Subject: Bracelet to carry a fob watch on the wrist

Our customers own small fob watches without lugs and would like to wear them on the wrist. We need an expanding bracelet with a holder that takes the watch as it is. We expect to sell 20,000 a year.

The watches are round, 27 to 30 mm across and 8 to 11 mm thick, and weigh about 30 g. The crown must stay free. The wearer puts the watch in and takes it out by hand about once a day for five years, without tools and with no more than 8 N of finger force. A pull of 5 N must not bring it out.

Closed and relaxed, the bracelet should measure no more than 200 mm round. It should sit snugly on a 180 mm wrist and give by at least 25 mm in all, pulling with no more than 3 N. Beside the watch, the band should be at most 7 mm wide, and the back of the watch should lie within 4 mm of the holder's wrist side. Without the watch it should weigh under 12 g.

Closed, it must bear a pull of 25 N. It should open with one finger at no more than 5 N, but one accidental release must not drop the watch.

It is worn on bare skin, with sweat and hand washing, and must meet the EU nickel release limit. It should look like gold jewellery. Our target is a works cost of 15 euros, tooling apart.

The designer's answer:

**A grip that the band pulls shut**

The watch has no lugs, so I can only hold it by its rim. The grip must cover 27 to 30 mm, reach over a case 11 mm thick and open wide enough to let a 30 mm case in. The band pulls on this same grip. I size the load path for 30 N, a fifth above the 25 N asked.

The obvious layout is two sliding halves, each with two claws and its end of the band. There the band pulls the claws off the watch. A spring would have to hold the full 25 N, and the fingers, allowed 8 N, could never open it. Crossed levers turn this round. Each lever starts at a bracket on one side, crosses its partner and ends in a claw on the far side. Pulling the brackets apart closes the claws, and pushing them together opens them. Four levers, two brackets and six pivots make the ring, and the crown stands in a gap between claws.

The bracket pivots are 19 mm apart along the band and the crossings 20 mm apart across it. When each lever turns 22.5°, the brackets approach by 7.6 mm and the circle through the claw tips grows from about 20 to 30.3 mm. That is a long stroke, but the hooked tips need it to clear the largest case. The claws lean in by 35°, and their tips end 8.2 mm above the bracket rivets on which the watch lies, well past the middle of an 11 mm case.

At 30 N the band pulls each lever with 15 N at its bracket pivot. The crossing is 12.4 mm away, so the moment there is at most 186 N·mm. The lever is 2.5 x 0.8 mm with a 1.15 mm hole, which leaves a section modulus of 0.75 mm³ and gives about 250 MPa. The watch also pushes the claw outward well above the lever's plane, which bends the flat the weak way. I estimate 385 MPa in all with a round-edged case, and more with a square one, which pushes nearer the tips. That sum, with the crossing's hole taken off the weak way too, must be done before the test. Soft bronze would not bear even the 385 MPa, so the levers are phosphor bronze in extra spring temper, with a yield of 750 MPa. A progressive die pierces, bends and cuts them, which suits 80,000 levers a year.

**Two springs behind the watch**

Each bracket is one strip of 0.3 mm brass, folded to two shields. A compression spring lies between the two lever tails and is guided by the shields. The spring is 2 mm outside, so the shields stand 2.1 mm apart, and over the rivet ends the holder is 3.2 mm deep.

The smallest watch sets the spring. With 9.5 active coils, 5.8 N/mm, and pressed by 0.4 mm when shut, it would hold a round-edged 27 mm case against only 3.9 to 4.7 N. A spring 1.28 times as strong throughout would reach 5 N, but opening would take 8.6 N. I therefore wind it longer and a little softer.

The wire is 0.4 mm stainless with 10.5 active coils, about 5.2 N/mm. Shut, the spring is pressed by 0.9 mm and gives 4.7 N. A thin 27 mm case presses it by some 0.6 mm more, to 5.2 x 1.5 = 7.8 N, where the stiffer spring would give 5.8 N. The hold there rises from 3.9 N to 3.9 x 7.8 / 5.8 = 5.2 N.

Open, it is pressed by 2.83 mm and gives about 14.7 N. The tail's arm is then 2.74 mm and the pivot's arm 11.0 mm, so the fingers need 2 x 14.7 x 2.74 / 11.0 = 7.3 N. The spring is then 5.17 mm long against 5.0 mm solid with ground ends. Unground, its 12.5 coils would be about 5.4 mm solid, so the ends must be ground and each lot checked for solid length, or the claws would not open fully. The wire sees about 940 MPa, or 1,310 MPa with the correction for its tight coil. That is a stress for daily use, not endless cycling, so the spring is preset.

The pivots are hollow brass rivets, headed cold and then annealed, because flaring stretches the tenon from 0.8 to 1.4 mm. A shoulder stops the flare from clamping the lever that must turn. At the full pull, the spring and the watch add to the band's 15 N. With a round-edged case I estimate up to 26 N on a bracket rivet, which is near the limit of soft brass and must be tested. The pivots have 0.1 mm of clearance on diameter, and 5 microns of gold on both surfaces leaves 0.08 mm.

**Eight links that give**

A plain chain with an adjustable clasp would fit a 180 mm wrist but would not give. I therefore make each link stretch. A flat loop of strip, the slide, draws out from between two side plates against a spring that lies inside the loop. Springs of the same size on both sides of the slide would add 2.8 mm to a 4.4 mm link, and 7.2 mm is too wide.

The link spring is 1.4 mm outside, of 0.2 mm wire with 26 active coils, about 0.31 N/mm. It starts at 0.7 N and reaches 2.0 N after 4.2 mm, where the slide's studs meet the ends of their tracks. The spring is then 6.6 mm long against 5.6 mm solid. At 30 N each stud carries 15 N on 0.31 mm², or 48 MPa.

With a pitch of 16.3 mm, eight links make a closed band of 179 mm along the pins. Half the 2.8 mm link thickness lies inside that line, which leaves about 170 mm for the wrist. Six links would stretch to only about 163 mm inside, and ten would measure about 212 mm round.

The side plates are flat, so their holes and tracks can be pierced accurately. The link pins are peened over them. A drawn 0.2 mm brass shell then covers each plate and its peened ends, with its lips rolled under the plate.

**A clasp with a second hold**

A hook would be cheap, but it only holds under tension, and this band can go slack. I choose a box and a folded tongue. The tongue's leaf rises behind ledges in the box's mouth, and pressing a pad frees it. The tongue is hardened 420 stainless steel, 0.3 mm thick. It is riveted in after the soldering, which would soften it.

The box is 10.5 mm long behind its mouth plate and only 2.6 mm thick, too deep to draw in one with its rounded end. It is a folded sleeve soldered to a drawn cap. The other half uses the same cap shape, and both halves use the same mouth plate.

A closed loop of 0.6 mm bronze wire, hinged on one half, snaps over a ball stud on the other. If the tongue lets go, the loop keeps the band closed. I estimate 390 MPa in it at 30 N, to be tested.

The cost target rules out solid gold, so the visible pieces are brass, bronze or steel with 5 microns of gold over a nickel-free barrier. It also favours repeated pieces: sixteen equal shells, side plates and link pins, and two equal brackets. The springs are wound to order from stainless wire.

**From soldered clasp to closed ring**

The clasp halves are soldered first. The eyes that join them to the band are closed round the caps' bars and welded, and the catch is trapped under its welded saddle. After gilding, the tongue is riveted in.

The links are built in a jig. Pins are riveted into the lower side plates, then come slides, springs, upper plates and shells. The levers are riveted in crossed pairs. The lower pair goes into the brackets, followed by caps, springs, caps and the upper pair, and then the four bracket rivets. Last, an anchor pin joins each half of the band to its bracket.

**What it meets, and where it falls short**

- Watches of 27 to 30 mm by 8 to 11 mm: not yet shown for the largest. The tips open to a nominal 30.3 mm, or 0.15 mm a side, so the pivots' play and the tolerance of the bent claws must be worked out, and a 30 mm case tried. A tall, square-edged case is held by friction alone.
- Crown free: met, with over 14 mm clear between the claws on either side of the band.
- Opening at 8 N or less, without tools: to be tested. It takes 7.3 N by calculation at the end of the stroke, before friction in the pivots, if the bracelet is off the wrist. On a 180 mm wrist the band adds about 1.4 N, and 8.7 N is too much, so the bracelet must come off first; I have yet to ask the buyer whether that will do. The springs' tolerance must also be fixed before release: about 4% weaker and the hold falls to 5 N, a tenth stronger and opening takes 8 N.
- Watch held against 5 N: missed for tall, square-edged cases while the band is slack. On a round-edged 27 mm case I estimate 5.2 to 5.7 N, which is thin and to be tested. Tension in the band tightens the grip. Tall, square-edged cases would need longer claws and a wider opening, for which the springs have neither the travel nor the force to spare, so the holder would have to be laid out anew, and the buyer must first say whether they are worth that. The model doesn't have such a holder.
- Daily use for five years: to be tested, the holder springs first.
- At most 200 mm round: met, 179 mm.
- Snug at 180 mm: met. Each link is drawn out by about 1.2 mm, or by 2.2 mm at most with a watch in, which brings the brackets closer together. On a slim wrist, well under 170 mm, it hangs loose.
- At least 25 mm of give at 3 N or less: met by calculation, 33.6 mm at 2.0 N. Nothing moves below 0.7 N.
- At most 7 mm wide: met, 5.9 mm at the anchor pins' heads.
- Watch within 4 mm of the wrist side: met, 3.2 mm.
- Under 12 g: met, about 9 g.
- 25 N pull: to be tested on the whole band, above all at the leaf, the ledges and the soft bracket rivets, once the loads of a square-edged case on levers and rivets are worked out.
- Clasp at 5 N or less: to be tested; I estimate 3 to 4 N on the pad, and as much before that to snap the wire catch off its ball.
- Second hold: provided by the wire catch, whose strength is to be tested.
- Sweat, washing and nickel release: to be tested.
- Gold look: met by the gilding; its wear is to be tested.
- 15 euros: missed. Gilding 5 microns thick on some 60 cm² takes over half a gram of gold, which alone costs more. Press work and repeated pieces keep the rest down. Will the buyer pay more, or accept 1 micron of gold, which takes about 0.12 g but wears through sooner? Even then the whole has to be costed against the 15 euros.

Two more points need care. The empty ring can skew between its stops until a watch and the band centre it. And a sample from each lot of hollow rivets must be flared, since a missed anneal would split them.

design.py (build123d, millimetres) builds the pieces and their assembly, and ends with product, the parts list, where each made piece names the folder of its shop programs. Its other words: bodies: what moves as one, the first standing still; joins: how the copies of a body hold; joints: a tree, each at 0 in the pose drawn; stops: copies that meet at the end of a range; loops: pins that close a linkage; springs: their two ends; order: each copy with the way it comes from, and how far; show: about six seconds of the product at work; stands: false if it is held, hung or bolted down; bends: pressed aside as the other moves; in_place: wound, tied or threaded where it sits; limbs: a latch, tab or flap that bends as part of its piece; yearly: how many are made in a year; spec: the ratings, loads, sizes and flows of such a product.

FILE: design.py
"""Gilt bracelet with a four-claw holder for a fob watch, eight expanding links and a box clasp."""
from math import acos, cos, degrees, radians, sin, tan

from build123d import *


SHEET = 0.3  # brackets, slides, side plates and clasp
PLAY, RUN, FIT = 0.05, 0.1, 0.05  # beside what moves between two faces; of a pivot in its hole; of a rivet in its hole

# Claw levers, about the middle of the holder: x along the band, y across it, z toward the watch
PIVOT_X, PIVOT_Y, CROSS_Y = 9.5, 2, 10
LEVER_W, LEVER_T = 2.5, 0.8
LEVER_STEP = LEVER_T + 2 * PLAY  # from the back lever to the front one
BELLY, ARM_R, ARM_TURN, ARM_RUN = (7, 6.8), 10, 28, 3.6
CLAW_ANGLE, CLAW_START, CLAW_R = 150, 10.6, 2.3  # the way from the middle to the claw, and its bends
CLAW_RISE, CLAW_LEAN, CLAW_L, CLAW_DRIFT = 1.1, 35, 4.7, 18
OPEN = 22.5  # degrees that each lever turns: the tips then clear 30.3, for a case of 27 to 30
TAIL_X, TAIL_Y, TAIL_R = 2.1, 4.1, 0.35  # the tail's round tip rocks on a cap of the holder spring
HEEL_L, HEEL_W, NIB_L = 2.8, 1.1, 2  # the heels lie on each other and stop the open levers; the nib stops the shut one
COIL_D, COIL_WIRE, COIL_TURNS, COIL_FREE = 2, 0.4, 10.5, 8  # holder spring, with ground ends
SEAT_T, SPIGOT_D, SPIGOT_L = 0.2, 1.1, 0.8  # its caps seat the whole end coil, though the two tails lie at different levels
COIL_X, COIL_L = LEVER_W / 2 + COIL_D / 2, 2 * (TAIL_Y - TAIL_R - SEAT_T)

# Brackets, about the point between their rivets
INSIDE, RIM_R = COIL_D + 2 * PLAY, 0.3
NECK_W, ANCHOR_X, NOTCH_X, EAR_X, EAR_L = 5.5, 5, 3.6, 3.8, 0.6  # a relief beside each ear lets it fold
SIDE_ANGLE, SIDE_REACH, LOBE_X, LOBE_R = 28, 2.5, -0.9, 1.8  # the slanted side, and how far it lies from the rivet
VEE_X, VEE_ANGLE, RIM_FROM, RIM_TO, RIM_SLIT = -1.05, 24, 0.55, 3, 0.25  # the rim is two straight flanges, parted at the vee
PIN_D, ANCHOR_HEAD_D, ANCHOR_HEAD_H = 1.55, 2.15, 0.2
VEE, RIM_W = Pos(VEE_X, 0) * Rot(0, 0, VEE_ANGLE), RIM_R + SHEET
RIM_LEG = INSIDE / 2 - RIM_R - PLAY / 2
KNUCKLE_X = ANCHOR_X + PIN_D / 2 - INSIDE / 2

# Hollow rivets: a lever turns on the journal, and the tenon is flared against the journal's shoulder
BORE, HEAD_D, FLARE_D, HEAD_H, HEAD_R = 0.5, 1.6, 1.4, 0.25, 0.15
TENON_D, JOURNAL_D, COLLAR_D = 0.8, 1.05, 1.3  # the collar keeps a lever off the bracket's shield
JOURNAL_L = INSIDE / 2 + PLAY + LEVER_T
PIVOT_STEPS, CROSS_STEPS = [(JOURNAL_D, 0, JOURNAL_L), (COLLAR_D, JOURNAL_L, INSIDE + SHEET)], [(JOURNAL_D, 0, LEVER_STEP)]

# Links; S is measured along the bow from the middle of the limbs
BOW_R, PITCH, PIN_S, TAIL_S = 50, 16.3, 6.9, 4.3
FOLD_S = PIN_S - PITCH
LIMB_L, LIMB_W, LIMB_RISE, LIMB_T, NOSE_L = 16, 2.8, 0.85, 0.2, 2.4
LIP = 0.25  # along both sides a limb's rim is rolled so far in under its side plate
SKIRT = LIP + SHEET
SLIDE_W, LOOP_R = 1.5, 0.85
GAP = SLIDE_W + 2 * PLAY  # between the limbs
PLATE_Z = GAP / 2 + LIP
STRETCH, TRACK_W, STUD_ANGLE, STUD_H, STUD_FOOT_ANGLE = 4.2, 1.25, 60, 0.7, 100  # the slide's studs and their track
PIN_END_D, PEEN_D, PEEN_H = 0.85, 1.3, 0.2  # ends of the solid rivets
SPRING_D, SPRING_WIRE, SPRING_TURNS, SPRING_FREE = 1.4, 0.2, 26, 13  # link spring
SPRING_FROM, SPRING_L, SPRING_OUT = PIN_D / 2 - PIN_S, 10.8, 0.14  # from the nose pin to the slide's tail

# Clasp, from the closed end of a cap: x toward the mouth, y toward the wrist
CLASP_H, CLASP_W, CLASP_R, CAP_L, BOX_L = 3.8, 2.6, 0.8, 4, 6.5
BAR_W, WINDOW_L, EYE_L = 1.4, 1.8, 1.8
TONGUE_W, TONGUE_L = 2.4, 6
LEAF_W, FOLD_R, LEAF_RISE, SHOULDER_X, LEDGE_H = 2, 0.45, 7, 1.5, 0.35  # leaf and ledges
TAB_W, TAB_RUN, PAD_L, PAD_R = 1, 0.8, 2.4, 0.6  # the press tab ends in a pad, which stops on the cap
ROOT_L, RIVET_X, RIVET_D = 2.5, 3, 1.2  # the tongue is riveted in its cap
PAD_HOLE_D = RIVET_D + RUN  # the rivet and its anvil pin go in through the pad
SHUT_GAP = SHOULDER_X - SHEET - RUN  # between the two mouth plates
FOLD_X, TONGUE_Y, FOLD_MID = TONGUE_L - FOLD_R - SHEET, CLASP_W / 2 - 1.5 * SHEET, FOLD_R + SHEET / 2
TONGUE_MOVES = [ROOT_L + FOLD_X, (FOLD_MID, LEAF_RISE - 180), FOLD_X - SHUT_GAP + RUN, (FOLD_MID, 90 - LEAF_RISE), TAB_RUN, (FOLD_MID, -90), PAD_L]

# Safety catch: a closed figure of eight on the clasp's edge. Its far loop is a slot that snaps over a ball, wherever end play leaves that
WIRE_D, CATCH_R, CATCH_TAPER, CATCH_WAIST, CATCH_BAR, CATCH_SLOT = 0.6, 0.9, 12, 0.8, 1, 5
POST_X, POST_D, BALL_D, BALL_Z, POST_FOOT_D = 3.2, 1.1, 1.4, 0.8, 0.6
SADDLE_R = WIRE_D / 2 + PLAY / 2  # the catch's hinge
SADDLE_START, SADDLE_MOVES = (SADDLE_R + SHEET / 2, SADDLE_R), [SADDLE_R, (SADDLE_R + SHEET / 2, -180), SADDLE_R]
CATCH_SAG = CATCH_R * (1 - cos(radians(CATCH_TAPER)))
CATCH_RUNS = [(y + CATCH_R - CATCH_WAIST / 2 - 2 * CATCH_SAG) / sin(radians(CATCH_TAPER)) for y in (CATCH_BAR / 2, 0)]
CATCH_SIDE = [CATCH_BAR / 2, (CATCH_R, -90 - CATCH_TAPER), CATCH_RUNS[0], (CATCH_R, 2 * CATCH_TAPER), CATCH_RUNS[1], (CATCH_R, -CATCH_TAPER), CATCH_SLOT]
CATCH_MOVES = [*CATCH_SIDE, (CATCH_R, -180), *CATCH_SIDE[::-1]]

HEADINGS = [(-12, 85, 114, 140, 140, 140), (53, 93, 112, 132, 146, 160)]
CATCH_SWING, LEAN, LIFT = 20, 3.7, 11.4
SWINGS = (99, 103, 103, 103, 115, 98)  # of the same six hinges, each way from straight, until the neighbours meet
CATCH_STOPS = (177, -0.3)  # from shut, until it meets the last link and the box
WORN = (35, 75, 118)  # headings of the first three links round a wrist


def bent(start, heading, *moves):
    """A path of straights (a length) and bends (radius, degrees to the left)."""
    with BuildLine(mode=Mode.PRIVATE) as path:
        end, ahead = Vector(start), Vector(1, 0).rotate(Axis.Z, heading)
        for move in moves:
            edge = JernArc(end, ahead, *move) if isinstance(move, tuple) else Line(end, end + ahead * move)
            end, ahead = edge @ 1, edge % 1
    return Wire(path.edges())


def turned(*steps, bore=0):
    """A round piece of (diameter, from z, to z) steps."""
    with BuildPart(mode=Mode.PRIVATE) as piece:
        for d, z0, z1 in steps:
            with Locations((0, 0, (z0 + z1) / 2)):
                Cylinder(d / 2, z1 - z0)
        if bore:
            Hole(bore / 2)
    return piece.part


def side_y(x, reach):
    """Height at x of a line along the bracket's slanted side, reach from the rivet."""
    return PIVOT_Y + reach / cos(radians(SIDE_ANGLE)) - x * tan(radians(SIDE_ANGLE))


def lever_plan():
    """A lever seen from the watch, as far as its claw stands upright, and how far aside the claw stands."""
    out = Vector(1, 0).rotate(Axis.Z, CLAW_ANGLE)
    with BuildLine(mode=Mode.PRIVATE) as spine:
        belly = ThreePointArc((PIVOT_X, PIVOT_Y), BELLY, (0, CROSS_Y))
        arm = add(bent(belly @ 1, Vector(1, 0).get_angle(belly % 1), (ARM_R, ARM_TURN), ARM_RUN)).wire()
        turn = (arm % 1).get_angle(out)
        root = JernArc(arm @ 1, arm % 1, (CLAW_START + CLAW_R - (arm @ 1).dot(out)) / sin(radians(turn)), -turn)
        Line(root @ 1, root @ 1 + out * LEVER_T)
    heel_x = (VEE * Pos(SHEET, RIM_FROM)).position.X
    with BuildSketch(mode=Mode.PRIVATE) as plan:
        trace(spine.edges(), LEVER_W)
        with Locations((PIVOT_X, PIVOT_Y)):
            Circle(LEVER_W / 2)
        with Locations((PIVOT_X, 0)):
            Polygon((0, TAIL_Y - TAIL_R), (TAIL_X, TAIL_Y - TAIL_R), (TAIL_X, TAIL_Y + TAIL_R), (0, side_y(0, SIDE_REACH) - SHEET), align=None)
            with Locations((TAIL_X, TAIL_Y)):
                Circle(TAIL_R)
        with Locations(Pos(PIVOT_X, PIVOT_Y) * Rot(0, 0, OPEN) * Pos(heel_x, 0)):
            Rectangle(HEEL_W, HEEL_L, align=(Align.MIN, Align.MAX))
        with Locations(Pos(PIVOT_X, 0) * VEE * Pos(0, RIM_TO)):
            Polygon((0, 0), (LEVER_W / 2, 0), (LEVER_W / 2, NIB_L), (RIM_W, NIB_L), (0, SHEET), align=None)
    return plan.sketch, (root @ 1).rotate(Axis.Z, -CLAW_ANGLE).Y


def claw_plan():
    """The leaning end of a claw, from the end of its bend; it curves a little to one side."""
    spine = bent((0, 0), 0, (CLAW_L / 2 / radians(CLAW_DRIFT), -CLAW_DRIFT), CLAW_L / 2 - LEVER_W / 2)
    with BuildSketch(mode=Mode.PRIVATE) as plan:
        trace(spine.edges(), LEVER_W)
        with Locations(spine @ 1):
            Circle(LEVER_W / 2)
    return plan.sketch


def make_front_lever(cross_d=JOURNAL_D + RUN, rise=CLAW_RISE):
    plan, aside = lever_plan()
    radial = Plane.XZ.rotated((0, 0, CLAW_ANGLE)).offset(-aside)
    r = CLAW_R + LEVER_T / 2
    root = bent((-2 * CLAW_START, LEVER_T / 2), 0, 3 * CLAW_START, (r, 90))
    curl = bent(root @ 1, 90, rise, (r, CLAW_LEAN))
    with BuildPart() as lever:
        extrude(plan, CLAW_R + LEVER_T, dir=(0, 0, 1))
        with BuildSketch(radial):
            trace(root.edges(), LEVER_T)
        extrude(amount=2 * CLAW_START, both=True, mode=Mode.INTERSECT)
        with BuildSketch(radial):
            trace(curl.edges(), LEVER_T)
        extrude(amount=LEVER_W / 2, both=True)
        with BuildSketch(radial * Pos(curl @ 1) * Rot(0, 0, 90 + CLAW_LEAN) * Rot(-90, 0, 0)):
            add(claw_plan())
        extrude(amount=LEVER_T / 2, both=True)
        for x, y, d in ((PIVOT_X, PIVOT_Y, JOURNAL_D + RUN), (0, CROSS_Y, cross_d)):
            with Locations((x, y, LEVER_T)):
                Hole(d / 2, LEVER_T)
    return lever.part


def make_back_lever():
    """The other hand; its claw rises further, so that all four hooks stand alike."""
    return mirror(make_front_lever(TENON_D + FIT, CLAW_RISE + LEVER_STEP), Plane.XZ)


def shield_plan():
    """The flat of a bracket's shield, as far as its bends begin."""
    slit = RIM_FROM - RIM_SLIT
    rim = [tuple((VEE * Pos(x, y)).position)[:2] for x, y in ((0, slit), (RIM_W, slit), (RIM_W, RIM_TO))]
    waist_x, waist_y = EAR_X - SHEET, NECK_W / 2 - RIM_W
    lobe, shoulder = ((x, side_y(x, SIDE_REACH)) for x in (LOBE_X, waist_x))
    with BuildSketch(mode=Mode.PRIVATE) as shield:
        Polygon((rim[0][0], 0), (NOTCH_X, 0), (NOTCH_X, (GAP + RUN) / 2), (KNUCKLE_X, (GAP + RUN) / 2), (KNUCKLE_X, waist_y),
                (waist_x, waist_y), shoulder, lobe, *rim[::-1], align=None)
        for corner, r in ((lobe, LOBE_R), (shoulder, RIM_W)):
            fillet(shield.vertices().sort_by_distance(corner)[0], r)
        mirror(about=Plane.XZ)
    return shield.sketch


def make_bracket():
    """One strip, folded round the anchor pin. Each shield has a rim at the vee, and two ears that keep the pin in the fold."""
    flange = bent((RIM_W, (INSIDE + SHEET) / 2), 180, (RIM_R + SHEET / 2, 90), RIM_LEG)
    with BuildPart() as bracket:
        for place, length in ((VEE * Pos(0, RIM_TO), RIM_TO - RIM_FROM), (Pos(EAR_X + EAR_L, NECK_W / 2) * Rot(0, 0, -90), EAR_L)):
            with BuildSketch(Plane(place * Rot(90, 0, 0))):
                trace(flange.edges(), SHEET)
            extrude(amount=length)
        with BuildSketch(Plane.XZ.offset(-NECK_W / 2)):
            trace(bent((KNUCKLE_X, (INSIDE + SHEET) / 2), 0, ((INSIDE + SHEET) / 2, -90)).edges(), SHEET)
        extrude(amount=(NECK_W - GAP - RUN) / 2)
        mirror(about=Plane.XZ)
        with BuildSketch(Plane.XY.offset(INSIDE / 2)):
            add(shield_plan())
        extrude(amount=SHEET)
        mirror(about=Plane.XY)
        with Locations((ANCHOR_X, 0)):
            Cylinder(PIN_D / 2, NECK_W, rotation=(90, 0, 0), mode=Mode.SUBTRACT)
        for side in (1, -1):
            for y, d in ((PIVOT_Y, COLLAR_D), (-PIVOT_Y, TENON_D)):
                with Locations((0, side * y, side * INSIDE / 2)):
                    Cylinder((d + FIT) / 2, 2 * SHEET, mode=Mode.SUBTRACT)
    return bracket.part


def rivet(tenon, *steps):
    """A hollow rivet with its shoulder at z = 0, its steps and head above and its flared tenon below."""
    top = steps[-1][2]
    with BuildPart() as piece:
        add(turned((FLARE_D, -tenon - HEAD_H, -tenon), (TENON_D, -tenon, 0), *steps, (HEAD_D, top, top + HEAD_H), bore=BORE))
        ends = piece.faces().sort_by(Axis.Z)
        fillet(ends[0].edges() + ends[-1].edges(), HEAD_R)
    return piece.part


def make_bracket_rivet():
    """Its journal spans the bracket, so that flaring clinches the far shield alone and leaves the lever free."""
    return rivet(SHEET, *PIVOT_STEPS)


def make_crossing_rivet():
    return rivet(LEVER_T, *CROSS_STEPS)


def make_anchor_pin():
    end = NECK_W / 2
    with BuildPart() as pin:
        add(turned((ANCHOR_HEAD_D, -end - ANCHOR_HEAD_H, -end), (PIN_D, -end, end), (ANCHOR_HEAD_D, end, end + ANCHOR_HEAD_H)))
        ends = pin.faces().sort_by(Axis.Z)
        fillet(ends[0].edges() + ends[-1].edges(), HEAD_R)
    return pin.part


def make_holder_spring():
    return turned((COIL_D, 0, COIL_L), bore=COIL_D - 2 * COIL_WIRE)


def make_spring_cap():
    return turned((SPIGOT_D, -SPIGOT_L, 0), (COIL_D, 0, SEAT_T))


def bow(s):
    """The place s along a link's bow."""
    return Pos(0, BOW_R) * Rot(0, 0, degrees(s / BOW_R)) * Pos(0, -BOW_R)


def bow_arc(s0, s1):
    return Edge.make_three_point_arc(*(bow(s).position for s in (s0, (s0 + s1) / 2, s1)))


def limb_body(inset=0):
    """The outside of a limb, or with an inset the room in it; its rim lies at z = 0."""
    s, r = LIMB_L / 2 - NOSE_L, LIMB_W / 2 - inset
    with BuildPart(mode=Mode.PRIVATE) as nose:
        with BuildSketch():
            Ellipse(NOSE_L - inset, r)
            Rectangle(NOSE_L, LIMB_W, align=Align.MIN, mode=Mode.INTERSECT)
        revolve(axis=Axis.X, revolution_arc=180)
    with BuildPart(mode=Mode.PRIVATE) as body:
        with BuildSketch(Plane(bow(-s) * Plane.YZ.location)):
            Circle(r)
            split(bisect_by=Plane.ZX)
        revolve(axis=Axis((0, BOW_R, 0), (0, 0, 1)), revolution_arc=degrees(2 * s / BOW_R))
        with Locations(bow(s), bow(-s) * Rot(0, 0, 180)):
            add(nose.part)
        skirt = extrude(body.faces().sort_by(Axis.Z)[0], SKIRT, mode=Mode.PRIVATE)
        scale(by=(1, 1, (LIMB_RISE - inset) / r), about=(0, 0, 0))
        add(skirt)
    return body.part.translate((0, 0, SKIRT))


def make_limb():
    s = LIMB_L / 2 - NOSE_L
    with BuildPart() as limb:
        add(limb_body())
        add(limb_body(LIMB_T), mode=Mode.SUBTRACT)
        for y, mode in ((LIMB_W / 2 - LIMB_T, Mode.ADD), (LIMB_W / 2, Mode.SUBTRACT)):  # the lips
            with BuildSketch(Plane(bow(-s) * Plane.YZ.location)):
                Polygon((y - LIP, 0), (y, 0), (y, LIP), align=None)
                mirror(about=Plane.YZ)
            revolve(axis=Axis((0, BOW_R, 0), (0, 0, 1)), revolution_arc=degrees(2 * s / BOW_R), mode=mode)
    return limb.part


def make_side_plate():
    with BuildSketch() as track:  # its ends stop the slide's stud
        trace(bow_arc(TAIL_S + LOOP_R * cos(radians(STUD_ANGLE / 2)) - STRETCH, TAIL_S + LOOP_R + SHEET), TRACK_W)
        fillet(track.vertices(), SHEET / 3)
    with BuildPart() as plate:
        extrude(limb_body(LIMB_T).faces().sort_by(Axis.Z)[0], SHEET, dir=(0, 0, 1))
        extrude(track.sketch, SHEET, both=True, mode=Mode.SUBTRACT)
        with Locations(bow(PIN_S), bow(-PIN_S)):
            Hole((PIN_END_D + FIT) / 2)
    return plate.part


def make_link_pin():
    # At the nose it seats the spring and guides the slide; at the other end the next slide turns on it
    grip = PLATE_Z + SHEET
    return turned((PIN_END_D, -grip, grip), (PIN_D, -PLATE_Z, PLATE_Z), (PEEN_D, grip, grip + PEEN_H), (PEEN_D, -grip - PEEN_H, -grip))


def make_slide():
    """A bowed loop of strip, with its welded seam on the wrist side."""
    with BuildPart() as slide:
        with BuildSketch() as loop:
            SlotArc(bow_arc(FOLD_S, TAIL_S), 2 * (LOOP_R + SHEET))
            SlotArc(bow_arc(FOLD_S, TAIL_S), 2 * LOOP_R, mode=Mode.SUBTRACT)
        extrude(amount=SLIDE_W / 2, both=True)
        for angle, height in ((STUD_FOOT_ANGLE, LIP), (STUD_ANGLE, STUD_H)):  # two studs at the tail, each on a wider foot
            with BuildSketch():
                with Locations(bow(TAIL_S)):
                    Polygon((0, 0), *(Vector(LIMB_W, 0).rotate(Axis.Z, a * angle / 2) for a in (-1, 1)), align=None)
                add(loop.sketch, mode=Mode.INTERSECT)
            extrude(amount=SLIDE_W / 2 + height, both=True)
    return slide.part


def make_link_spring():
    return turned((SPRING_D, 0, SPRING_L), bore=SPRING_D - 2 * SPRING_WIRE)


def make_eye():
    with BuildPart() as eye:
        with BuildSketch():
            SlotCenterToCenter(EYE_L, 2 * (LOOP_R + SHEET))
            SlotCenterToCenter(EYE_L, 2 * LOOP_R, mode=Mode.SUBTRACT)
        extrude(amount=SLIDE_W / 2, both=True)
    return eye.part


def cap_body(inset=0):
    """The outside of a clasp cap, or with an inset the room in it."""
    with BuildPart(mode=Mode.PRIVATE) as body:
        with BuildSketch(Plane.XZ):
            with Locations((CAP_L, 0)):
                SlotOverall(2 * (CAP_L - inset), CLASP_H - 2 * inset)
        extrude(amount=CLASP_W / 2 - inset, both=True)
        fillet(body.faces().filter_by(Plane.XZ).edges(), CLASP_R - inset)
        split(bisect_by=Plane.YZ.offset(CAP_L), keep=Keep.BOTTOM)
    return body.part


def cap_shell():
    with BuildPart(mode=Mode.PRIVATE) as cap:
        add(cap_body())
        add(cap_body(SHEET), mode=Mode.SUBTRACT)
        with GridLocations(0, BAR_W + CLASP_W, 1, 2):  # two windows leave a bar for the eye
            Box(2 * WINDOW_L, CLASP_W, GAP + RUN, mode=Mode.SUBTRACT)
    return cap.part


def make_clasp_cap():
    with BuildPart() as cap:
        add(cap_shell())
        for side, d in ((1, PIN_END_D), (-1, RIVET_D)):
            with Locations((RIVET_X, side * CLASP_W / 2)):
                Cylinder((d + FIT) / 2, CLASP_W, rotation=(90, 0, 0), mode=Mode.SUBTRACT)
    return cap.part


def make_box_cap():
    with BuildPart() as cap:
        add(cap_shell())
        with Locations((POST_X, 0, -CLASP_H / 2)):
            Cylinder((POST_FOOT_D + FIT) / 2, 4 * SHEET, mode=Mode.SUBTRACT)
    return cap.part


def make_clasp_box():
    # Too deep to draw in one with its rounded end: a folded sleeve, soldered to a second cap
    with BuildPart() as sleeve:
        with BuildSketch():
            RectangleRounded(CLASP_H, CLASP_W, CLASP_R)
            RectangleRounded(CLASP_H - 2 * SHEET, CLASP_W - 2 * SHEET, CLASP_R - SHEET, mode=Mode.SUBTRACT)
        extrude(amount=BOX_L)
    return sleeve.part


def make_mouth_plate():
    with BuildPart() as plate:
        with BuildSketch():
            RectangleRounded(CLASP_H, CLASP_W, CLASP_R)
            # The tongue runs in the widest step of the window; the leaf catches behind the ledges beside its tab
            with Locations((0, CLASP_W / 2 - SHEET)):
                for width, height in ((TONGUE_W, SHEET + RUN), (LEAF_W, CLASP_W - 2 * SHEET - LEDGE_H), (TAB_W, CLASP_W - 2 * SHEET)):
                    Rectangle(width + RUN, height, align=(Align.CENTER, Align.MAX), mode=Mode.SUBTRACT)
        extrude(amount=SHEET)
    return plate.part

def make_tongue():
    path = bent((-ROOT_L, TONGUE_Y), 0, *TONGUE_MOVES)
    with BuildPart() as tongue:
        with BuildSketch():
            trace(path.edges(), SHEET)
        extrude(amount=LEAF_W / 2, both=True)
        with Locations(*((SHOULDER_X, 0, z * (TAB_W + LEAF_W) / 2) for z in (1, -1))):  # the leaf narrows to its press tab
            Box(TONGUE_L, CLASP_H, LEAF_W, align=(Align.MAX, Align.MAX, Align.CENTER), mode=Mode.SUBTRACT)
        with BuildSketch(Plane.XZ.offset(-TONGUE_Y)):
            with Locations((-ROOT_L, 0)):
                Rectangle(ROOT_L + FOLD_X, TONGUE_W, align=(Align.MIN, Align.CENTER))
        extrude(amount=SHEET / 2, both=True)
        with BuildSketch(Plane.XZ.offset(-(path @ 1).Y)):
            with Locations(((path @ 1).X, 0)):
                RectangleRounded(PAD_L, TONGUE_W, PAD_R, align=(Align.MIN, Align.CENTER))
        extrude(amount=SHEET / 2, both=True)
        for y, d in ((TONGUE_Y, PIN_END_D + FIT), ((path @ 1).Y, PAD_HOLE_D)):
            with Locations((RIVET_X - CAP_L - SHEET, y)):
                Cylinder(d / 2, 2 * SHEET, rotation=(90, 0, 0), mode=Mode.SUBTRACT)
    return tongue.part


def make_tongue_rivet():
    """Its shoulder, at z = 0, clamps the tongue's root to the cap's wall; its plain end lies flush in the other wall."""
    return turned((PEEN_D, -2 * SHEET - PEEN_H, -2 * SHEET), (PIN_END_D, -2 * SHEET, 0), (RIVET_D, 0, CLASP_W - 2 * SHEET))


def make_catch_post():
    with BuildPart() as post:
        add(turned((POST_FOOT_D, 0, SHEET), (POST_D, -BALL_Z, 0)))
        with Locations((0, 0, -BALL_Z)):
            Sphere(BALL_D / 2)
    return post.part


def make_catch_saddle():
    """About the catch's bar; its feet stand on the cap."""
    with BuildPart() as saddle:
        with BuildSketch():
            trace(bent(SADDLE_START, -90, *SADDLE_MOVES).edges(), SHEET)
        extrude(amount=CATCH_BAR / 2, both=True)
    return saddle.part


def make_safety_catch():
    path = bent((0, 0), 90, *CATCH_SIDE, (CATCH_R, -90))
    with BuildPart() as catch:
        with BuildSketch(Plane.XZ):
            Circle(WIRE_D / 2)
        sweep(path=path)
        mirror(about=Plane.XZ)
    return catch.part


# Places, right side first. The left side is the right one turned half round about the watch's axis.
SIDES = [Pos(0, 0, LIFT) * Rot(-LEAN, 0, 0) * Rot(0, a, 0) for a in (0, 180)]
HOLDERS = [side * Rot(90, 0, 0) for side in SIDES]
RIGHT, LEFT = BRACKETS = [holder * Pos(PIVOT_X, 0) for holder in HOLDERS]
LINKS, EYES, BARS = [], [], []
for side, (*link_headings, eye_heading, clasp_heading) in zip(SIDES, HEADINGS):
    pin_at = Vector(PIVOT_X + ANCHOR_X, 0)
    for heading in link_headings:
        link = Pos(pin_at) * Rot(0, 0, heading - degrees(PITCH / 2 / BOW_R)) * bow(-FOLD_S)
        pin_at = (link * bow(PIN_S)).position
        LINKS.append(side * link)
    EYES.append(side * Pos(pin_at) * Rot(0, 0, eye_heading))
    BARS.append(EYES[-1] * Pos(EYE_L, 0) * Rot(0, 0, clasp_heading - eye_heading))
BOX, CAP = (bar * Pos(PLAY, 0) for bar in BARS)
MOUTHS = [BOX * Pos(CAP_L + BOX_L, 0), CAP * Pos(CAP_L, 0)]
CATCH = CAP * Rot(180, 0, 0) * Pos(POST_X, 0, -CLASP_H / 2 - SADDLE_R)
TONGUE = MOUTHS[1] * Pos(SHEET, 0)
SPRING = bow(SPRING_FROM + SPRING_L / 2) * Pos(-SPRING_L / 2, SPRING_OUT) * Rot(0, 90, 0)

if __name__ == "__main__":
    front, back, bracket, pivot, crossing = make_front_lever(), make_back_lever(), make_bracket(), make_bracket_rivet(), make_crossing_rivet()
    anchor, coil, slide, spring, pin = make_anchor_pin(), make_holder_spring(), make_slide(), make_link_spring(), make_link_pin()
    seat, plate, limb, eye, mouth = make_spring_cap(), make_side_plate(), make_limb(), make_eye(), make_mouth_plate()
    assembly = Compound(children=[
        *[p * Pos(0, 0, PLAY) * front for p in HOLDERS],  # Front lever
        *[p * Pos(0, 0, PLAY - LEVER_STEP) * back for p in HOLDERS],  # Back lever
        *[p * Pos(0, -CROSS_Y, -PLAY) * crossing for p in HOLDERS],  # Crossing rivet
        *[p * bracket for p in BRACKETS],  # Bracket
        *[p * Rot(a, 0, 0) * Pos(0, PIVOT_Y, -INSIDE / 2) * pivot for a in (0, 180) for p in BRACKETS],  # Bracket rivet
        *[p * Pos(COIL_X, COIL_L / 2) * Rot(90, 0, 0) * coil for p in BRACKETS],  # Holder spring
        *[p * Pos(COIL_X, 0) * Rot(a, 0, 0) * Pos(0, 0, COIL_L / 2) * seat for a in (-90, 90) for p in BRACKETS],  # Spring cap
        *[p * Pos(ANCHOR_X, 0) * Rot(90, 0, 0) * anchor for p in BRACKETS],  # Anchor pin
        *[p * slide for p in LINKS],  # Slide
        *[p * SPRING * spring for p in LINKS],  # Link spring
        *[p * bow(s) * pin for s in (PIN_S, -PIN_S) for p in LINKS],  # Link pin
        *[p * Pos(0, 0, z) * plate for z in (PLATE_Z, -PLATE_Z - SHEET) for p in LINKS],  # Side plate
        *[p * Rot(0, a, 0) * Pos(0, 0, GAP / 2) * limb for a in (0, 180) for p in LINKS],  # Limb
        *[p * Pos(EYE_L / 2, 0) * eye for p in EYES],  # Eye
        BOX * make_box_cap(),  # Box cap-1
        CAP * make_clasp_cap(),  # Clasp cap-1
        BOX * Pos(CAP_L, 0) * Rot(0, 90, 0) * make_clasp_box(),  # Clasp box-1
        *[p * Rot(0, 90, 0) * mouth for p in MOUTHS],  # Mouth plate
        TONGUE * make_tongue(),  # Tongue-1
        CAP * Pos(RIVET_X, TONGUE_Y - SHEET / 2) * Rot(90, 0, 0) * make_tongue_rivet(),  # Tongue rivet-1
        BOX * Pos(POST_X, 0, -CLASP_H / 2) * make_catch_post(),  # Catch post-1
        CATCH * Rot(90, 0, 0) * make_catch_saddle(),  # Catch saddle-1
        CATCH * Rot(0, CATCH_SWING, 0) * make_safety_catch(),  # Safety catch-1
    ])


def at(place, x=0, y=0, z=0):
    return list((place * Pos(x, y, z)).position)


def way(place, x=0, y=0, z=0):
    return list(Vector(at(place, x, y, z)) - place.position)


def copies(name, *numbers):
    return [f"{name}-{n}" for n in numbers]


def hinge(name, on, moves, place, turn=1, **more):
    return {"name": name, "type": "hinge", "on": on, "moves": moves, "at": at(place), "axis": way(place, z=turn), "lifted": True, **more}


def put(names, place, **from_way):
    return {"put": names, "from": way(place, **from_way), "travel": 8}


def kinks(headings, pitch=PITCH):
    """The angles at the six hinges of one side; a bowed link leaves its hinges askew to its heading."""
    askew = [0, *[degrees(pitch / 2 / BOW_R)] * 4, 0, 0]
    return [b - a - askew[i] - askew[i + 1] for i, (a, b) in enumerate(zip((0, *headings), headings))]


def both_sides(angles):
    """Joint values that give both halves of the band these angles."""
    return {name: new - old for names, headings in zip(FOLDS, HEADINGS) for name, new, old in zip(names, angles, kinks(headings))}


def worn(gap=0, stretch=0):
    """The band round a wrist, with the clasp in line and this far from shut, and each link drawn out by so much."""
    chord = 2 * BOW_R * sin((PITCH + stretch) / 2 / BOW_R)
    reach = PIVOT_X + ANCHOR_X + chord * sum(cos(radians(a)) for a in WORN)
    half_clasp = EYE_L + PLAY + CAP_L + SHEET + (BOX_L + SHUT_GAP + gap) / 2
    headings = (*WORN, degrees(acos((half_clasp - reach) / chord)), 180, 180)
    return both_sides(kinks(headings, PITCH + stretch)) | {f"stretch {n}": degrees(stretch / BOW_R) for n in range(1, 9)}


def band_steps(side, numbers, clasp):
    """One half of the band, in a jig. The pins are riveted in the lower plates first; plate and slide then form a trough that holds the spring."""
    far = [n + 8 for n in numbers]
    return [{"put": copies("Side plate", *far)}, put(copies("Link pin", *numbers, *far), side, z=1),
            *(put([c], side, z=1) for c in [*copies("Slide", *numbers), clasp]),
            put(copies("Link spring", *numbers), side, z=1), put(copies("Side plate", *numbers), side, z=1),
            *(put(copies("Limb", *row[first::2]), side, z=z) for row, z in ((numbers, 1), (far, -1)) for first in (0, 1))]


pieces = {name: {"folder": name.lower().replace(" ", "_"), "material": material, "finish": finish, **more} for names, material, finish, more in [
    (["Front lever", "Back lever", "Mouth plate"], "phosphor bronze", "gold", {}),  # the levers are CuSn8 in extra spring temper, yield 750 MPa
    (["Bracket", "Spring cap", "Slide", "Side plate", "Eye", "Clasp cap", "Box cap", "Clasp box", "Catch post", "Catch saddle"], "brass C260", "gold", {}),
    (["Crossing rivet", "Bracket rivet", "Anchor pin", "Link pin", "Limb", "Tongue rivet"], "brass C260", "gold", {"set": True}),
    (["Tongue"], "stainless steel 420", "gold", {"flexible": True}),
    (["Safety catch"], "phosphor bronze", "gold", {"flexible": True}),
    (["Holder spring", "Link spring"], "stainless steel 304", "stainless steel", {})] for name in names}

# Holder: a ring of six pivots. Pushing the brackets together turns all four levers by the same angle.
# The ring can also skew between its stops; the pull of the band centres it.
bodies = {
    "left bracket": ["Bracket-2", *copies("Bracket rivet", 2, 4), "Anchor pin-2", "Holder spring-2"],
    "right bracket": ["Bracket-1", *copies("Bracket rivet", 1, 3), "Anchor pin-1", "Holder spring-1"],
    "left front": ["Front lever-2", "Spring cap-2"], "left back": ["Back lever-2", "Crossing rivet-2", "Spring cap-4"],
    "right front": ["Front lever-1", "Spring cap-1"], "right back": ["Back lever-1", "Crossing rivet-1", "Spring cap-3"]}
LEVERS = {"lower lever": ["Front lever-2", "Bracket-2"], "upper lever": ["Back lever-2", "Bracket-2"], "right pivot": ["Front lever-1", "Bracket-1"]}
joints = [
    hinge("lower lever", "left bracket", "left front", LEFT * Pos(0, PIVOT_Y), -1, range=[0, OPEN], after={"upper lever": 0, "right pivot": 0}),
    hinge("upper lever", "left bracket", "left back", LEFT * Pos(0, -PIVOT_Y), range=[0, OPEN], after={"lower lever": 0, "right pivot": 0}),
    hinge("upper crossing", "left back", "right front", HOLDERS[0] * Pos(0, CROSS_Y), -1, range=[0, 2 * OPEN]),
    hinge("lower crossing", "left front", "right back", HOLDERS[1] * Pos(0, CROSS_Y), range=[0, 2 * OPEN]),
    hinge("right pivot", "right front", "right bracket", RIGHT * Pos(0, PIVOT_Y), range=[0, OPEN], after={"lower lever": 0, "upper lever": OPEN})]
stops = [{"joint": joint, "at": angle, "between": pair} for joint, pair in LEVERS.items() for angle in (0, OPEN)]
joins = [[f"Crossing rivet-{n}", f"Back lever-{n}", "stake"] for n in (1, 2)]
joins += [[rivet, f"Bracket-{n}", "stake"] for n in (1, 2) for rivet in (*copies("Bracket rivet", n, n + 2), f"Anchor pin-{n}")]
springs = [{"copy": f"Holder spring-{n}", "from": [f"{hand} front", at(p, COIL_X, COIL_L / 2)], "to": [f"{hand} back", at(p, COIL_X, -COIL_L / 2)]}
           for n, hand, p in ((1, "right", RIGHT), (2, "left", LEFT))]

# Links: each draws out along its bow, that is, it turns about the bow's centre.
STRETCH_ANGLE = degrees(STRETCH / BOW_R)
for n, p in enumerate(LINKS, 1):
    bodies[f"slide {n}"] = [f"Slide-{n}"]
    bodies[f"link {n}"] = [f"Link spring-{n}", *(c for name in ("Link pin", "Side plate", "Limb") for c in copies(name, n, n + 8))]
    joints.append(hinge(f"stretch {n}", f"slide {n}", f"link {n}", p * Pos(0, BOW_R), range=[0, STRETCH_ANGLE]))
    stops += [{"joint": f"stretch {n}", "at": angle, "between": [f"Slide-{n}", f"Side plate-{n}"]} for angle in (0, STRETCH_ANGLE)]
    joins += [[f"Link pin-{i}", f"Side plate-{k}", "stake"] for i in (n, n + 8) for k in (n, n + 8)]
    joins += [[f"Limb-{k}", f"Side plate-{k}", "crimp"] for k in (n, n + 8)]
    springs.append({"copy": f"Link spring-{n}", "from": [f"link {n}", at(p * SPRING)], "to": [f"slide {n}", at(p * SPRING, z=SPRING_L)]})

# Hinges of the band, from each bracket to its half of the clasp. Each is a loop that hangs freely on a pin or bar, as in a chain.
FOLDS = [["fold 1", "fold 2", "fold 3", "fold 4", "right eye", "box"], ["fold 5", "fold 6", "fold 7", "fold 8", "left eye", "cap"]]
for k, names in enumerate(FOLDS):
    carriers = [("right bracket", "left bracket")[k], *(name.replace("fold", "link") for name in names)]
    places = [*(p * bow(FOLD_S) for p in LINKS[4 * k:4 * k + 4]), EYES[k], BARS[k]]
    for name, on, place, kink, swing in zip(names, carriers, places, kinks(HEADINGS[k]), SWINGS):
        straight = {other: angle for other, angle in both_sides([0] * 6).items() if other != name}
        joints.append(hinge(name, on, name.replace("fold", "slide"), place, range=[-swing - kink, swing - kink], after=straight, slack=True))

# Clasp: each half is hard soldered, takes its eye and catch, and is gilded. The tongue is riveted in last, so that it keeps its temper.
bodies |= {"right eye": ["Eye-1"], "box": ["Box cap-1", "Clasp box-1", "Mouth plate-1", "Catch post-1"], "left eye": ["Eye-2"],
           "cap": ["Clasp cap-1", "Mouth plate-2", "Catch saddle-1", "Tongue-1", "Tongue rivet-1"], "catch": ["Safety catch-1"]}
joins += [[a, b, "solder"] for a, b in [("Clasp box-1", "Box cap-1"), ("Mouth plate-1", "Clasp box-1"), ("Catch post-1", "Box cap-1"), ("Mouth plate-2", "Clasp cap-1")]]
joins += [["Catch saddle-1", "Clasp cap-1", "weld"]]  # by laser, so that the catch stays hard
joins += [["Tongue rivet-1", held, "stake"] for held in ("Clasp cap-1", "Tongue-1")]
# The catch swings out from the band's edge, clear of the wrist
joints.append(hinge("catch", "cap", "catch", CATCH * Rot(90, 0, 0), range=[CATCH_SWING - a for a in CATCH_STOPS], after=worn(), holds_by=["Safety catch-1", "Catch post-1"]))
stops += [{"joint": "catch", "at": CATCH_SWING - a, "between": ["Safety catch-1", met]} for a, met in zip(CATCH_STOPS, ("Limb-8", "Clasp box-1"))]

product = {
    "name": "Expanding bracelet with claw watch holder",
    "yearly": 20000,
    "stands": False,  # it is worn on the wrist; laid down, it rocks on its lower levers and its clasp
    "pieces": pieces, "bodies": bodies, "joins": joins, "joints": joints, "stops": stops, "springs": springs,
    "loops": [{"between": ["right back", "right bracket"], "at": at(RIGHT, y=-PIVOT_Y), "axis": way(RIGHT, z=1)}],
    "limbs": [{"name": "leaf", "of": "Tongue-1", "box": [[-ROOT_L, -CLASP_H, -TONGUE_W], [TONGUE_L, TONGUE_Y - FOLD_MID, TONGUE_W]],
               "at": at(TONGUE, FOLD_X + FOLD_MID, TONGUE_Y - FOLD_MID), "axis": way(TONGUE, z=-1), "range": [0, LEAF_RISE]}],
    "bends": [["Safety catch-1", "Catch post-1"]],
    "order": [  # an eye is closed round its cap's bar and laser welded before that half of the clasp is gilded
        {"group": "box", "steps": [{"put": ["Box cap-1"]}, put(["Clasp box-1"], BOX, x=1), put(["Mouth plate-1"], BOX, x=1),
                                   put(["Catch post-1"], BOX, z=-1), {"put": ["Eye-1"], "in_place": "opened"}]},
        {"group": "cap", "steps": [{"put": ["Clasp cap-1"]}, put(["Mouth plate-2"], CAP, x=1), put(["Safety catch-1"], CATCH, z=-1), put(["Catch saddle-1"], CATCH, z=-1),
                                   {"put": ["Eye-2"], "in_place": "opened"}, put(["Tongue-1"], CAP, x=1), put(["Tongue rivet-1"], CAP, y=-1)]},
        {"group": "right band", "steps": band_steps(SIDES[0], [1, 2, 3, 4], "@box")},
        {"group": "left band", "steps": band_steps(SIDES[1], [5, 6, 7, 8], "@cap")},
        *({"group": name, "steps": [{"put": [f"Back lever-{b}"]}, put([f"Front lever-{f}"], HOLDERS[f - 1], y=-0.3, z=1), put([f"Crossing rivet-{b}"], RIGHT, z=1)]}
          for name, f, b in (("upper levers", 1, 2), ("lower levers", 2, 1))),
        {"put": copies("Bracket", 1, 2)}, put(["@lower levers"], RIGHT, y=-1),
        *(put(row, RIGHT, y=1) for row in (copies("Spring cap", 2, 3), copies("Holder spring", 1, 2), copies("Spring cap", 1, 4), ["@upper levers"])),
        put(copies("Bracket rivet", 1, 2), RIGHT, z=1), put(copies("Bracket rivet", 3, 4), RIGHT, z=-1),
        put(["@right band"], RIGHT, x=1), put(["@left band"], LEFT, x=1), put(["Anchor pin-1"], RIGHT, y=1), put(["Anchor pin-2"], LEFT, y=1)],
    # The band bears a pull of 30 N, which goes through the clasp and gives each lever 0.15 N m round the largest watch.
    "spec": {"grams": 9, "loads": [*({"joint": joint, "newton_metres": 0.15} for joint in LEVERS), {"on": "Box cap-1", "newtons": 30, "way": way(BOX, x=1)}]},
    "show": [{"move": dict.fromkeys(LEVERS, OPEN), "seconds": 1}, {"move": dict.fromkeys(LEVERS, 0), "seconds": 0.6},
             {"move": {**worn(gap=TONGUE_L + 3), "leaf": LEAF_RISE}, "seconds": 1}, {"move": worn(), "seconds": 0.8}, {"move": {"leaf": 0}, "seconds": 0.2},
             {"move": {"catch": CATCH_SWING}, "seconds": 0.5}, {"move": worn(stretch=STRETCH), "seconds": 1.1}, {"move": worn(), "seconds": 0.8}],
}
